**Hand-over after the visit to the workstation builder**

The customer builds desktop workstations and wants to offer 2.5 inch U.2 NVMe drives. Their mainboards have no U.2 port, only free PCIe slots. They need a PCIe x4 to U.2 adapter card: it goes in a slot, and a cable runs from it to one drive in the front bay. The cable's other branch powers the drive.

**Volume and price:** 20,000 a year, at a factory cost of no more than 8 euros each.

**What it must do**
- Carry the drive's full read speed, 3.5 GB/s, over a 0.5 m cable.
- Light the case's drive lamp, a 2 V type that wants 4 to 10 mA. Its lead ends in a two-way socket of 2.54 mm pitch.

**What it must fit**
- Any PCIe x4, x8 or x16 slot, to PCIe CEM: board 1.57 ± 0.13 mm thick at the contacts, key centre 59.05 mm from the bracket's outer face.
- A full-height rear opening: bracket 120.02 x 18.42 mm, held by one 6-32 screw.
- Slots 20.32 mm apart: parts at most 14.47 mm above the board and 2.67 mm below it.
- A standard SFF-8643 cable plug, which can take 60 N to push home.
- An air duct that passes over the cards. Apart from the bracket, nothing, cable included, may stand more than 55 mm above the contact edge.

**Handling and surroundings**
- Computers ship with the card fitted, so they want it at 40 g or less.
- Fitters work with bare hands: no sharp edges on the bracket.
- The bracket must make electrical contact with the bare chassis and not rust in dry indoor air.

## Design

**What the slot and the plug ask for**

Four PCIe lanes at 8 GT/s carry 4 x 8 x 128/130 / 8 = 3.9 GB/s, enough for a 3.5 GB/s drive. U.2 and PCIe use the same signals, so the card only has to lead eight data pairs, a clock and a few slow lines from the slot to the cable.

The largest load is the 60 N push on the plug. The slot's key should take it, but the key has play, so the bracket's fixings must be able to take all of it too.

**Passive, with short tracks**

A signal repeater would give more margin over the cable, but it adds a chip, its supply and heat to a card with an 8 euro limit. I leave it out and keep the tracks short. The receptacle's contact rows stand directly above the slot contacts, centred 23 mm from the contact edge.

**Which way the cable leaves**

- An upright receptacle points the plug at the next card. Plug and cable bend would have to fit in 14.47 mm, and the receptacle's nose alone uses 5.6 mm of that.
- A receptacle lying flat with its mouth upward is 23.2 mm long. Even starting 12.75 mm above the contact edge it ends at 36 mm, which leaves 19 mm under the duct for plug and cable bend. Unplugging could also pull the card out of its slot.
- Lying flat with its mouth toward the front of the case, the cable leaves under the duct, and plug forces run along the slot, where the key resists them.

I take the third. The housing is 14.0 mm high, 0.47 mm inside the limit.

**A board cut to what it carries**

The height adds up from the top: 2.6 mm of margin, 14.4 mm of receptacle frame, then 15.86 mm for tracks and contacts, 32.86 mm in all. The board is 79.3 mm long.

Near the bracket it needs more. A board of that height offers 28.4 mm there, so two screws with 5.6 mm heads could be at most 22.8 mm apart. With 0.2 mm of play in the holes, the far end could then swing 0.66 mm either way. A lug 15 mm long raises the board to 48.3 mm above the contact edge and puts the screws 32.6 mm apart, which cuts the swing to 0.46 mm.

A plain rectangle up to the duct would be about 4,360 mm² instead of 2,400 mm². It adds nearly 6 g, which brings the card to about 38 g of the allowed 40 g, and carries nothing.

**Four layers for the pairs**

On two layers the ground would lie a full board thickness from the tracks, and the pairs would have to be far wider for the same impedance. Four layers of FR-4, signal, ground, ground, signal, put a ground 0.11 mm under each outer layer. Tracks 0.15 mm wide and 0.13 mm apart should then give 84 to 89 ohms, an estimate still to be tested. A pair is 0.43 mm wide and runs in the aisles between the receptacle's rows, which are 2.0 mm from hole to hole. The housing stands 0.3 mm clear of the tracks on two feet and two heels.

The outline is routed, so inside corners have a radius of at least 0.8 mm. The contact edge is bevelled 20 degrees over 1.3 mm on both faces, which leaves 0.62 mm at the tip to spread the slot's contacts. The contacts are plated in hard gold.

**Holding the receptacle**

The receptacle is bought, with 36 press-fit tails. The plug pushes 5.7 mm above the board and tries to lift the front of the frame about the heels, 15.2 mm behind the screws: 60 x 5.7 / 15.2 = 23 N. Two 2 x 8 mm thread-forming screws from beneath share it, 11 N each. Their heads stand 1.66 mm below the board.

**The bracket and its tabs**

Aluminium would take about 10 g off a 16 g bracket, but the mass limit doesn't call for it. I use DC01 steel, 0.86 mm thick, which is cheap to stamp. Bright nickel conducts to the chassis, where paint would insulate.

Separate angle pieces for the board would add parts and joints. Two tabs bent from the bracket's own lower edge do the job. If the bracket takes the whole plug push, while the slot keeps the board from tilting, the tab nearer the slot gets 60 x 21.2 / 32.6 = 39 N. Its root is 6 mm wide and at most 1.4 mm from the line of force: 39 x 1.4 / (6 x 0.86² / 6) = 74 MPa, against a yield of at least 140 MPa.

The sheet alone holds 1.7 turns of an M3 thread. Collars drawn from the hole's own metal add 0.75 mm, which makes 1.61 mm and 3.2 turns. The standard's #4-40 thread is coarser and would get 2.5. M3 x 4 screws end 2.43 mm below the board; the next length, 5 mm, would reach 3.43 mm and break the 2.67 mm limit.

At 20,000 a year a progressive die pays. It pierces, draws and taps the collars, trims and bends one strip of constant thickness. The burr is on the inner face, and the edges are brushed to a 0.2 mm radius before plating. The collars would still end in square rims where a fitter's fingers can reach, so the die rounds their outer rims 0.2 mm too.

**The lamp**

Two small transistors turn the drive's activity signal into a switched lamp output on a two-pin header of 2.54 mm pitch. The model sets the places of these parts, but they and the header's holes aren't drawn yet. With 180 and 22 ohms in series, a 2 V lamp gets (3.3 - 2.0) / 202 = 6.4 mA.

**Putting it together**

1. Place and reflow the small parts, all on one side, then solder the header.
2. Press in the receptacle from above and drive its two screws from beneath.
3. Bring the bracket up under the board and drive two screws from the component side.
4. Gauge the bracket's position, then test the link and the lamp output.

**Check against the brief**

- Cost, 8 euros: not costed; board, bought parts, bracket with its share of the die, and assembly must be priced and added up before release. No repeater, the small board, the stamped bracket with its own tabs and threads, and bought standard parts serve it.
- 3.5 GB/s over 0.5 m: to be tested; the lanes carry 3.9 GB/s.
- Lamp, 4 to 10 mA: missed until the cable's order names the contact for the drive's activity line; 6.4 mA calculated, to be tested with that cable.
- Slot and opening: met at nominal size; 1.57 mm board, key at 59.05 mm, bracket 120.02 x 18.42 mm. The board's order must ask for ± 0.13 mm at the contacts, because the usual ± 10 % allows 0.16 mm.
- Part heights: met above the board by the receptacle, 14.0 mm, and below it by screws of limited length. They reach 2.43 mm at nominal size, but the longest M3 x 4 (4.24 mm) in the thinnest board (1.44 mm) would reach 2.80 mm and miss the limit. The order therefore caps them at 1.44 + 2.67 = 4.11 mm, which may add a charge for sorting, and their lengths are checked on delivery. The header with the lamp's socket on it is still to be measured; if it stands above 14.47 mm, a right-angle header must take its place.
- SFF-8643 plug: fit to be tested with a bought cable.
- 60 N push: to be tested. The tabs' roots stay below yield by calculation; the bracket's face, which leans on the chassis, and the press-fit joint are not calculated yet, which has to be done before the card is released.
- Under the duct, 55 mm: met; the board reaches 48.3 mm and the cable leaves lower down, centred at 23 mm.
- Mass, 40 g: met; 32 g.
- Edges: met on the bracket's rim and round hole, which are rounded 0.2 mm. The tapped collars, under the board, have the same radius on their outer rims, which leaves the thread its length; whether the die can form it on their 0.43 mm wall has to be tried, and the ends of the threads are to be checked for burrs.
- Chassis contact: met by the nickel. Rust: to be tested.

Weak spots I accept or still have to close:

- The receptacle's 38 holes are provisional. They must be laid over the supplier's drawing before boards are ordered, and any move means a new check of the tracks and vias.
- The lamp works only with a cable that brings the drive's activity line to the contact I use. The cable's order must name that line and contact, which may rule out some stock cables.
- The slot's clock request is tied to ground, so the clock never stops to save power.
- Brackets tapped #4-40 won't take the M3 screws.

To the buyer: the model that follows doesn't set the cable's wiring. Please don't release the card until that is settled, because the board's tracks fix the contact that the cable's activity line must reach.

design.py (build123d, millimetres) builds the pieces and their assembly, and ends with product, the parts list, where each made piece names the folder of its shop programs. Its other words: bodies: what moves as one, the first standing still; joins: how the copies of a body hold; order: each copy with the way it comes from, and how far; stands: false if it is held, hung or bolted down; mounted: what a wall, door or bench holds; part_of: the larger machine; yearly: how many are made in a year; spec: the ratings, loads, sizes and flows of such a product; tools: tool points with their payload.

FILE: design.py
"""PCIe x4 to U.2 (SFF-8643) adapter card, lying component side up.

x runs along the bracket from the underside of its flange, y along the card from the bracket's outer face.
"""
from math import radians, tan

from build123d import *


SHEET = 0.86
BEND_R, TAB_BEND_R = 0.65, 0.5  # the flange is bent along the strip's grain, the tabs across it
CORNER_R, EDGE_R = 1.91, 0.45
BREAK_R = 0.2  # every cut edge is brushed round before plating
BRACKET_L, FACE_W, BRACKET_W = 120.02, 18.42, 21.59
FACE_Z = BRACKET_W - FACE_W
MID_Z = FACE_Z + FACE_W / 2
NECK_LOW_X, NECK_TOP_X = 2.92, 3.94
FLANGE_W, FLANGE_L = 19.05, 11.43
SLOT_W, SLOT_OUT, SLOT_Z = 4.42, 5.08, FACE_Z  # for the 6-32 chassis screw
NOTCH_W, NOTCH_Z, NOTCH_OUT = 3.05, 9.15, 7.24
EAR_ANGLE, EAR_BEND_R = 15, SHEET / 2
EAR_FLARE = 33  # inside the standard's 30 +- 5, and wide enough to give the die a leg to bend
EAR_L = FLANGE_L - NOTCH_OUT - EDGE_R
SHOULDER_X, TONGUE_W, TIP_L, TIP_ANGLE = 112.75, 10.2, 5.07, 5
TIP_X = BRACKET_L - TIP_L
HOLE_D, HOLE_X = 5, 98
TAB_XS, TAB_W = (60.6, 93.2), 6
TAB_Z = BRACKET_W - 17.15
TAB_ROOT_Z = TAB_Z + TAB_BEND_R
TAB_END_Y, TAB_R = 9.5, 1.27
RELIEF_W, RELIEF_R = 1, 1.27
RELIEF_Z = TAB_ROOT_Z + EDGE_R  # reliefs run past the bend
SCREW_D, SCREW_Y = 3, 6
SCREW_L, COLLAR_H = 4, 0.75  # M3 (the standard has #4-40), roll-tapped in collars drawn from the hole's own metal

# Board: PCIe CEM x4 card edge
BOARD_T = 1.57
KEY_Y, KEY_W, KEY_DEPTH = 59.05, 1.9, 8.4
BOARD_Y0, FINGERS_Y0, BOARD_Y1 = KEY_Y - 57.15, KEY_Y - 12.15, KEY_Y + 22.15
BACK_X, FOOT_X = 72, 100.36
WAIST_X, EDGE_X = FOOT_X - 8.25, FOOT_X + 4.5
BLOCKER_W, BLOCKER_GAP = 8, 3.65  # the tab that keeps the card out of a PCI slot
LUG_X, LUG_L = 56.6, 15  # the board widens behind the bracket to reach both tabs
BEVEL, BEVEL_ANGLE, LEAD_IN = 1.3, 20, 0.5
ROUT_R, MOUNT_D = 0.8, 3.2
MOUNTS = [(x, SCREW_Y) for x in TAB_XS]

# Small parts on the board: the lamp header (1 x 2 at 2.54), its switching stage and the decoupling
HEADER, HEADER_PITCH = (75.8, 48), 2.54
SPOTS = {"Q1": (89.2, 48.2), "Q2": (89.2, 52.6), "R1": (79.7, 47.2), "R2": (88.8, 45.3), "R3": (91.8, 57.9),
         "R4": (79.7, 48.7), "C5": (92.1, 50.1), "C6": (91.8, 56.3), "C7": (91.8, 54.7)}
FIDUCIALS = [(93.8, 11.4), (74.2, 78.8)]

# Receptacle: SFF-8643, one port, right angle; its origin is the foot of the frame's rear face
PORT_X, PORT_Y = 81.8, 70
BODY_W, BODY_L, BODY_H, BODY_CHAMFER = 9.2, 12.4, 11.2, 0.4
FRAME_W, FRAME_L, FRAME_RIM = 14.4, 4.8, 0.5
STAND_OFF, TUNNEL_W, HEEL_L = 0.3, 7.2, 1  # it stands on two feet and two heels, clear of the tracks
HOOD_W, HOOD_L, HOOD_H, RAIL_H, RAIL_SLOPE_H = 12.6, 10.8, 13.7, 0.7, 0.7
LIP_L, LIP_H = 3, 0.3
WINDOW_W, WINDOW_L, WINDOW_Y = 3.8, 1.1, 9.2
HOOD_PANELS = [(0, 10, 3), (4.6, 7.6, 2.4)]  # y, width, length
POCKETS, POCKET_DEPTH = [(4.2, 12.8, 2.2, 0.8), (12, 10.3, 1, 2), (12, 6.2, 1, 2)], 0.8  # pitch, z, width, height
COVER_W, COVER_L, SEAM = 6.4, 5.8, 0.15
CLIP_ZS, CLIP_L, CLIP_H, CLIP_OUT = (1.6, 7.3), 2.6, 1.8, 0.4
SIDE_SEAMS = [[(-BODY_L, 3.4), (-6.2, 3.4), (-6.2, 5.4), (-7.4, 7.9), (CLIP_L - BODY_L, 7.9)], [(-2.6, 3.2), (-2.6, 4.5), (0, 4.5)]]
CATCH, CATCH_L, CATCH_H = (-6.5, 4.6), 1.2, 2.6
LATCH_W, LATCH_ROOF = 10.8, 12.8  # room for the plug's latch
NOSE_W, NOSE_H, NOSE_L, NOSE_Z, NOSE_LEAD = 8.95, 7.94, 5.6, 5.7, 0.2  # enters the SFF-8643 plug's shell
PADDLE_W, PADDLE_T, PADDLE_PITCH = 7.85, 1.2, 4  # slots for the SFF-8643 plug's two cards of 7.65 x 1.0
CONTACTS, CONTACT_PITCH, CHANNEL_W, CHANNEL_H = 9, 0.75, 0.5, 0.8
CONTACT_W, CONTACT_T, CONTACT_GAP, CONTACT_Y, CONTACT_LEAD = 0.4, 0.2, 0.6, 4, 1
CONTACT_XS = [(CONTACTS // 2 - k) * CONTACT_PITCH for k in range(CONTACTS)]

# SFF-8643 land pattern: each tail in the plane of its contact's wafer, a pair's two behind and ahead of the row's grounds
# Rows, stagger and feet are yet to be checked against the supplier's drawing
ROW_Y, ROW_PITCH, STAGGER = 0.5, 3.8, 0.7
TAIL_L, TAIL_HOLE_D = 1.4, 0.37
TAIL_D = 0.45  # the tails are sprung eyes of the contacts' metal, drawn as round pins on the housing
TAILS = {f"{row}{k + 1}": (x, ROW_Y - n * ROW_PITCH + (-STAGGER, STAGGER, 0)[k % 3])
         for n, row in enumerate("ABCD") for k, x in enumerate(CONTACT_XS)}
FEET = [(side * 5.2, 2.8) for side in (-1, 1)]  # two screws from beneath
FOOT_SCREW_D, FOOT_SCREW_L, FOOT_PILOT_D, FOOT_PILOT_L, FOOT_HOLE_D = 2, 8, 1.7, 7, 2.2

ON_FLOOR = (Align.CENTER, Align.CENTER, Align.MIN)
FROM_REAR = (Align.CENTER, Align.MIN, Align.MIN)


def outline(corners):
    """A face from corners (u, v, radius); two radii may meet as a half round."""
    points, turns = [Vector(c[:2]) for c in corners], []
    for k, (point, corner) in enumerate(zip(points, corners)):
        come, go = (point - points[k - 1]).normalized(), (points[(k + 1) % len(points)] - point).normalized()
        back = corner[2] * tan(radians(come.get_angle(go)) / 2)
        turns.append((point - come * back, point + go * back, come))
    with BuildSketch() as sketch:
        with BuildLine():
            for k, (start, end, come) in enumerate(turns):
                if turns[k - 1][1] != start:
                    Line(turns[k - 1][1], start)
                if start != end:
                    TangentArc(start, end, tangent=come)
        make_face()
    return sketch.sketch


def bend(root, width, angle, radius=BEND_R):
    """A bend that starts at root (x onward, z to its inside), and the plane of the inner face after it."""
    hinge = Axis(root.from_local_coords((0, 0, radius)), -root.y_dir)
    section = root * Pos(Z=-SHEET / 2) * Rot(Y=90) * Face.make_rect(SHEET, width)
    after = root.location * Pos(Z=radius) * Rot(Y=-angle) * Pos(Z=-radius)
    return Solid.revolve(section, angle, hinge), Plane(after)


def face_edges():
    """The lower and the upper edge of the bracket's face as corners (x, z, radius), from flange to tip."""
    taper_x = SHOULDER_X - (FACE_W - TONGUE_W) / 2
    low = [(BEND_R, 0, 0), (NECK_LOW_X, 0, EDGE_R), (NECK_LOW_X + FACE_Z, FACE_Z, EDGE_R)]
    relief = [(TAB_W / 2, TAB_ROOT_Z, 0), (TAB_W / 2, RELIEF_Z, EDGE_R),
              (TAB_W / 2 + RELIEF_W, RELIEF_Z, EDGE_R), (TAB_W / 2 + RELIEF_W, FACE_Z, RELIEF_R)]
    for x in TAB_XS:
        low += [(x - dx, z, r) for dx, z, r in relief[::-1]] + [(x + dx, z, r) for dx, z, r in relief]
    top = [(BEND_R, FLANGE_W, 0), (NECK_TOP_X, FLANGE_W, EDGE_R), (NECK_TOP_X + BRACKET_W - FLANGE_W, BRACKET_W, EDGE_R)]
    for edge, side in ((low, -1), (top, 1)):
        tongue_z = MID_Z + side * TONGUE_W / 2
        edge += [(taper_x, MID_Z + side * FACE_W / 2, CORNER_R), (SHOULDER_X, tongue_z, EDGE_R), (TIP_X, tongue_z, 0)]
    return low, top


def flange_edges():
    """The lower and the upper edge of the flange as corners (out, z, radius), from the bend into the notch."""
    near, far, slot_top = SLOT_OUT - SLOT_W / 2, SLOT_OUT + SLOT_W / 2, SLOT_Z + SLOT_W / 2
    low = [(BEND_R, 0, 0), (near, 0, EDGE_R), (near, slot_top, SLOT_W / 2), (far, slot_top, SLOT_W / 2),
           (far, 0, EDGE_R), (FLANGE_L, 0, CORNER_R)]
    top = [(BEND_R, FLANGE_W, 0), (FLANGE_L, FLANGE_W, CORNER_R)]
    for edge, side in ((low, -1), (top, 1)):
        edge += [(out, NOTCH_Z + side * NOTCH_W / 2, EDGE_R) for out in (FLANGE_L, NOTCH_OUT)]
    return low, top


def end_outline(length, width, radius):
    return outline([(0, -width / 2, 0), (length, -width / 2, radius), (length, width / 2, radius), (0, width / 2, 0)])


def make_bracket():
    flange_plane = Plane((0, 0, 0), x_dir=(0, -1, 0), z_dir=(-1, 0, 0))
    with BuildPart() as bracket:
        # Face
        low, top = face_edges()
        with BuildSketch(Plane.XZ):
            add(outline(low + top[::-1]))
            with Locations((HOLE_X, MID_Z)):
                Circle(HOLE_D / 2, mode=Mode.SUBTRACT)
        extrude(amount=-SHEET)

        # Flange, with the screw slot and the locating notch
        add(bend(Plane((BEND_R, 0, FLANGE_W / 2), x_dir=(-1, 0, 0), z_dir=(0, -1, 0)), FLANGE_W, 90)[0])
        low, top = flange_edges()
        with BuildSketch(flange_plane):
            add(outline(low + top[::-1]))
        extrude(amount=SHEET)

        # The notch's two corners are turned down as locating ears
        for side in (-1, 1):
            out, z = FLANGE_L - EAR_L, NOTCH_Z + side * NOTCH_W / 2
            with BuildSketch(flange_plane):
                add(outline([(out, z, 0), (FLANGE_L, z, EDGE_R), (FLANGE_L, z + side * EAR_L * tan(radians(EAR_FLARE)), 0)]))
            room = extrude(amount=2 * SHEET, both=True, mode=Mode.SUBTRACT)
            onward = Vector(0, 0, -side).rotate(Axis.X, -side * EAR_FLARE)
            curve, after = bend(Plane((0, -out, z), x_dir=onward, z_dir=(1, 0, 0)), FLANGE_L, EAR_ANGLE, EAR_BEND_R)
            add((curve + Solid.extrude((after * end_outline(EAR_L, FLANGE_L, 0)).face(), -SHEET * after.z_dir)) & room)

        # Tip of the tongue
        curve, after = bend(Plane((TIP_X, 0, MID_Z), x_dir=(1, 0, 0), z_dir=(0, -1, 0)), TONGUE_W, TIP_ANGLE)
        add(curve)
        with BuildSketch(after):
            add(end_outline(BRACKET_L - after.origin.X, TONGUE_W, CORNER_R))
        extrude(amount=-SHEET)

        # Tabs with tapped collars
        for x in TAB_XS:
            curve, after = bend(Plane((x, SHEET, TAB_ROOT_Z), x_dir=(0, 0, -1), z_dir=(0, 1, 0)), TAB_W, 90, TAB_BEND_R)
            add(curve)
            with BuildSketch(after):
                add(end_outline(TAB_END_Y - after.origin.Y, TAB_W, TAB_R))
            extrude(amount=-SHEET)
        with Locations(Pos(Z=TAB_Z - SHEET - COLLAR_H)), Locations(*MOUNTS):
            Cylinder((SCREW_D + SHEET) / 2, COLLAR_H, align=ON_FLOOR)
            Cylinder(SCREW_D / 2, COLLAR_H + SHEET, align=ON_FLOOR, mode=Mode.SUBTRACT)

        # Edge break on both sides of the sheet: round the hole, and from the top edge on all round the rim
        # The die gives the collars' outer rims the same radius
        hole = [wire.edge() for face in bracket.faces().filter_by(Plane.XZ) for wire in face.inner_wires()]
        collars = [face.outer_wire().edge() for face in bracket.faces().filter_by(Plane.XY)
                   if face.inner_wires() and face.center().Z < TAB_Z - SHEET - COLLAR_H / 2]
        fillet(hole + collars + bracket.edges().filter_by(Axis.X).group_by(Axis.Z)[-1], BREAK_R)
    return bracket.part


def board_outline():
    lug_y, gap_y = BOARD_Y0 + LUG_L, FINGERS_Y0 - BLOCKER_GAP

    def finger_tab(y0, y1):
        return [(EDGE_X - LEAD_IN, y0, 0), (EDGE_X, y0 + LEAD_IN, 0), (EDGE_X, y1 - LEAD_IN, 0), (EDGE_X - LEAD_IN, y1, 0)]

    key_y0, key_y1 = KEY_Y - KEY_W / 2, KEY_Y + KEY_W / 2
    return outline([
        (LUG_X, BOARD_Y0, 0), (FOOT_X, BOARD_Y0, 0), (FOOT_X, lug_y, 0), (WAIST_X, lug_y, ROUT_R),
        (WAIST_X, gap_y - BLOCKER_W, ROUT_R), (FOOT_X, gap_y - BLOCKER_W, 0), (FOOT_X, gap_y, 0),
        (WAIST_X, gap_y, BLOCKER_GAP / 2), (WAIST_X, FINGERS_Y0, BLOCKER_GAP / 2), *finger_tab(FINGERS_Y0, key_y0),
        (EDGE_X - KEY_DEPTH, key_y0, KEY_W / 2), (EDGE_X - KEY_DEPTH, key_y1, KEY_W / 2), *finger_tab(key_y1, BOARD_Y1),
        (BACK_X, BOARD_Y1, 0), (BACK_X, lug_y, ROUT_R), (LUG_X, lug_y, 0)])


def make_board():
    with BuildPart() as board:
        with BuildSketch():
            add(board_outline())
            with Locations(*MOUNTS):
                Circle(MOUNT_D / 2, mode=Mode.SUBTRACT)
            with Locations((PORT_X, PORT_Y)):
                with Locations(*FEET):
                    Circle(FOOT_HOLE_D / 2, mode=Mode.SUBTRACT)
                with Locations(*TAILS.values()):
                    Circle(TAIL_HOLE_D / 2, mode=Mode.SUBTRACT)
        extrude(amount=BOARD_T)

        # Bevel on both faces of the card edge
        drop = BEVEL * tan(radians(BEVEL_ANGLE))
        with BuildSketch(Plane.XZ.offset(-FINGERS_Y0)):
            Polygon((EDGE_X - BEVEL, 0), (EDGE_X, 0), (EDGE_X, drop), align=None)
            Polygon((EDGE_X - BEVEL, BOARD_T), (EDGE_X, BOARD_T - drop), (EDGE_X, BOARD_T), align=None)
        extrude(amount=FINGERS_Y0 - BOARD_Y1, mode=Mode.SUBTRACT)
    return board.part


def make_receptacle():
    with BuildPart() as port:
        # Rear body, which holds the contact wafers
        with BuildSketch(Plane.XZ) as body:
            Rectangle(BODY_W, BODY_H, align=(Align.CENTER, Align.MIN))
            chamfer(body.vertices().group_by(Axis.Y)[-1], BODY_CHAMFER)
        extrude(amount=BODY_L)

        # Hood with its side rails, on the frame
        with BuildSketch(Plane.XZ):
            Polygon((0, BODY_H), (FRAME_W / 2, BODY_H), (FRAME_W / 2, BODY_H + RAIL_H),
                    (HOOD_W / 2, BODY_H + RAIL_H + RAIL_SLOPE_H), (HOOD_W / 2, HOOD_H), (0, HOOD_H), align=None)
            mirror(about=Plane.YZ)
        extrude(amount=-HOOD_L)
        Box(FRAME_W, FRAME_L, BODY_H, align=FROM_REAR)
        with Locations((0, HOOD_L - LIP_L, HOOD_H)):
            Box(HOOD_W, LIP_L, LIP_H, align=FROM_REAR)

        # Latch room and window, and the two shallow panels on the hood
        with Locations((0, FRAME_L, BODY_H)):
            Box(LATCH_W, HOOD_L, LATCH_ROOF - BODY_H, align=FROM_REAR, mode=Mode.SUBTRACT)
        with BuildSketch(Plane.XY.offset(LATCH_ROOF)), Locations((0, WINDOW_Y)):
            Rectangle(WINDOW_W, WINDOW_L)
        extrude(amount=HOOD_H, mode=Mode.SUBTRACT)
        for y, width, length in HOOD_PANELS:
            with Locations((0, y, HOOD_H - SEAM)):
                Box(width, length, SEAM, align=FROM_REAR, mode=Mode.SUBTRACT)

        # Core pockets in the frame's rear face
        with BuildSketch(Plane.XZ):
            for pitch, z, width, height in POCKETS:
                with Locations((0, z)), GridLocations(pitch, 0, 2, 1):
                    Rectangle(width, height)
        extrude(amount=-POCKET_DEPTH, mode=Mode.SUBTRACT)

        # Rear cover: its tongue on top and four clips
        with BuildSketch(Plane.XY.offset(BODY_H)), Locations((0, -BODY_L)):
            Rectangle(COVER_W + 2 * SEAM, 2 * (COVER_L + SEAM))
            Rectangle(COVER_W, 2 * COVER_L, mode=Mode.SUBTRACT)
        extrude(amount=-SEAM, mode=Mode.SUBTRACT)
        with Locations(*[(0, -BODY_L, z - CLIP_H / 2) for z in CLIP_ZS]):
            Box(BODY_W + 2 * CLIP_OUT, CLIP_L, CLIP_H, align=FROM_REAR)

        # Sides: the joint of the wafer stack, its catch pocket, and the frame's sunk panel
        for side in (-1, 1):
            with BuildSketch(Plane.YZ.offset(side * BODY_W / 2)):
                with BuildLine():
                    for seam in SIDE_SEAMS:
                        Polyline(seam)
                trace(line_width=SEAM)
                with Locations(CATCH):
                    Rectangle(CATCH_L, CATCH_H)
            extrude(amount=-side * 2 * SEAM, mode=Mode.SUBTRACT)
            with BuildSketch(Plane.YZ.offset(side * FRAME_W / 2)), Locations((FRAME_L / 2, BODY_H / 2)):
                Rectangle(FRAME_L - 2 * FRAME_RIM, BODY_H - 2 * FRAME_RIM)
            extrude(amount=-side * SEAM, mode=Mode.SUBTRACT)

        # Nose with two card slots, their lead-ins and a channel for each contact
        mouth = Plane.XZ.offset(-FRAME_L - NOSE_L)
        with BuildSketch(mouth), Locations((0, NOSE_Z)):
            Rectangle(NOSE_W, NOSE_H)
            with GridLocations(0, PADDLE_PITCH, 1, 2):
                Rectangle(PADDLE_W, PADDLE_T, mode=Mode.SUBTRACT)
        extrude(amount=NOSE_L)
        chamfer(port.faces(Select.LAST).sort_by(Axis.Y)[-1].edges(), NOSE_LEAD)
        with BuildSketch(mouth), Locations((0, NOSE_Z)), GridLocations(CONTACT_PITCH, PADDLE_PITCH, CONTACTS, 2):
            Rectangle(CHANNEL_W, PADDLE_T + 2 * CHANNEL_H)
        extrude(amount=NOSE_L, mode=Mode.SUBTRACT)

        # Underside, raised between the heels and the feet
        with Locations((0, -BODY_L)):
            Box(TUNNEL_W, BODY_L + FRAME_L, STAND_OFF, align=FROM_REAR, mode=Mode.SUBTRACT)
        with Locations((0, HEEL_L - BODY_L)):
            Box(BODY_W, BODY_L - HEEL_L, STAND_OFF, align=FROM_REAR, mode=Mode.SUBTRACT)

        # Press-fit tails and the screws' pilot holes
        with BuildSketch(Plane.XY.offset(STAND_OFF)), Locations(*TAILS.values()):
            Circle(TAIL_D / 2)
        extrude(amount=-STAND_OFF - TAIL_L)
        with Locations(*FEET):
            Cylinder(FOOT_PILOT_D / 2, FOOT_PILOT_L, align=ON_FLOOR, mode=Mode.SUBTRACT)
    return port.part


def make_contact():
    """The spring leaf of one of the receptacle's contacts, above the middle of its slot"""
    root_z = PADDLE_T / 2 + CHANNEL_H - CONTACT_T
    path = [(0, root_z), (CONTACT_LEAD, root_z), (CONTACT_Y, CONTACT_GAP / 2), (CONTACT_Y + CONTACT_LEAD, PADDLE_T / 2 + CONTACT_T)]
    with BuildPart() as contact:
        with BuildSketch(Plane.YZ):
            Polygon(*path, *[(y, z + CONTACT_T) for y, z in path[::-1]], align=None)
        extrude(amount=CONTACT_W / 2, both=True)
    return contact.part


def make_screw(d, length, head_d, head_h, point):
    """A cross-recessed pan head screw; its origin is under the head."""
    with BuildPart() as screw:
        with BuildSketch(Plane.XZ):
            add(outline([(0, -length, 0), (d / 2 - point / 2, -length, 0), (d / 2, point - length, 0), (d / 2, 0, 0),
                         (head_d / 2, 0, 0), (head_d / 2, head_h, 0.6 * head_h), (0, head_h, 0)]))
        revolve(axis=Axis.Z)
        with BuildSketch(Plane.XY.offset(head_h)):
            Rectangle(d, d / 4)
            Rectangle(d / 4, d)
        extrude(amount=-0.6 * head_h, mode=Mode.SUBTRACT)
    return screw.part


if __name__ == "__main__":
    board_screw = make_screw(SCREW_D, SCREW_L, head_d=5.6, head_h=2.4, point=0.35)
    foot_screw = make_screw(FOOT_SCREW_D, FOOT_SCREW_L, head_d=3.8, head_h=1.66, point=1.5)
    contact = make_contact()
    on_board = Pos(Z=TAB_Z + BOARD_T)
    port = on_board * Pos(PORT_X, PORT_Y)
    leaves = [port * Pos(x, FRAME_L, NOSE_Z + slot * PADDLE_PITCH) * Rot(Y=turn)
              for slot in (-0.5, 0.5) for turn in (180, 0) for x in CONTACT_XS]
    assembly = Compound(children=[
        Location() * make_bracket(),  # Bracket-1
        Pos(Z=TAB_Z) * make_board(),  # Board-1
        port * make_receptacle(),  # Receptacle-1
        *[place * contact for place in leaves],  # Receptacle contact
        *[port * Pos(x, y, -BOARD_T) * Rot(X=180) * foot_screw for x, y in FEET],  # Receptacle screw
        *[on_board * Pos(x, y) * board_screw for x, y in MOUNTS],  # Bracket screw
    ])

RECEPTACLE = "SFF-8643 mini-SAS HD receptacle, 1 port, 36 contacts, right angle, press-fit (Amphenol G40H11331HR or equal)"

product = {
    "name": "PCIe x4 to U.2 (SFF-8643) adapter card",
    "yearly": 20000,
    "pieces": {
        "Bracket": {"folder": "bracket", "material": "steel DC01", "finish": "nickel"},
        "Board": {"folder": "board", "material": "FR4", "finish": "red mask"},
        "Receptacle": {"bought": RECEPTACLE, "material": "LCP", "finish": "#2b2b2e plastic", "grams": 4},
        # Each contact runs on through a wafer to its tail; only its leaf is drawn
        "Receptacle contact": {"bought": RECEPTACLE, "material": "phosphor bronze", "finish": "gold"},
        "Receptacle screw": {"bought": f"TAPPING {FOOT_SCREW_D}x{FOOT_SCREW_L}", "finish": "nickel"},
        # The order caps its length at 4.11: the thinnest board's 1.44 and the 2.67 allowed below it
        "Bracket screw": {"bought": f"ISO7045 M{SCREW_D}x{SCREW_L}", "finish": "nickel"},
    },
    "bodies": {"card": ["Bracket-1"]},
    "joins": [["Receptacle-1", "Board-1", "press"]],
    "order": [
        {"put": ["Board-1"]},
        {"put": ["Receptacle-1", *[f"Receptacle contact-{k + 1}" for k in range(len(TAILS))]], "from": [0, 0, 1], "travel": 10},
        {"put": ["Receptacle screw-1", "Receptacle screw-2"], "from": [0, 0, -1], "travel": 10},
        {"put": ["Bracket-1"], "from": [0, 0, -1], "travel": 25},
        {"put": ["Bracket screw-1", "Bracket screw-2"], "from": [0, 0, 1], "travel": 20},
    ],
    "stands": False,
    "mounted": ["Bracket-1"],  # the slot holds the card's edge as well
    "part_of": "computer",
    "spec": {
        "mates": [["Board-1", "PCIe card"], ["Bracket-1", "PCIe bracket"], ["Receptacle-1", "SFF-8643 receptacle"]],
        "swap": {"pull": [-1, 0, 0], "grip": "Bracket-1", "tools": True},  # the screw to undo is the chassis's own
        "loads": [{"on": "Receptacle-1", "newtons": 60, "way": [0, -1, 0]}],  # the cable's plug going on; the slot's key takes it
        "volts": 3.3, "watts": 0.03, "grams": 32,
    },
}
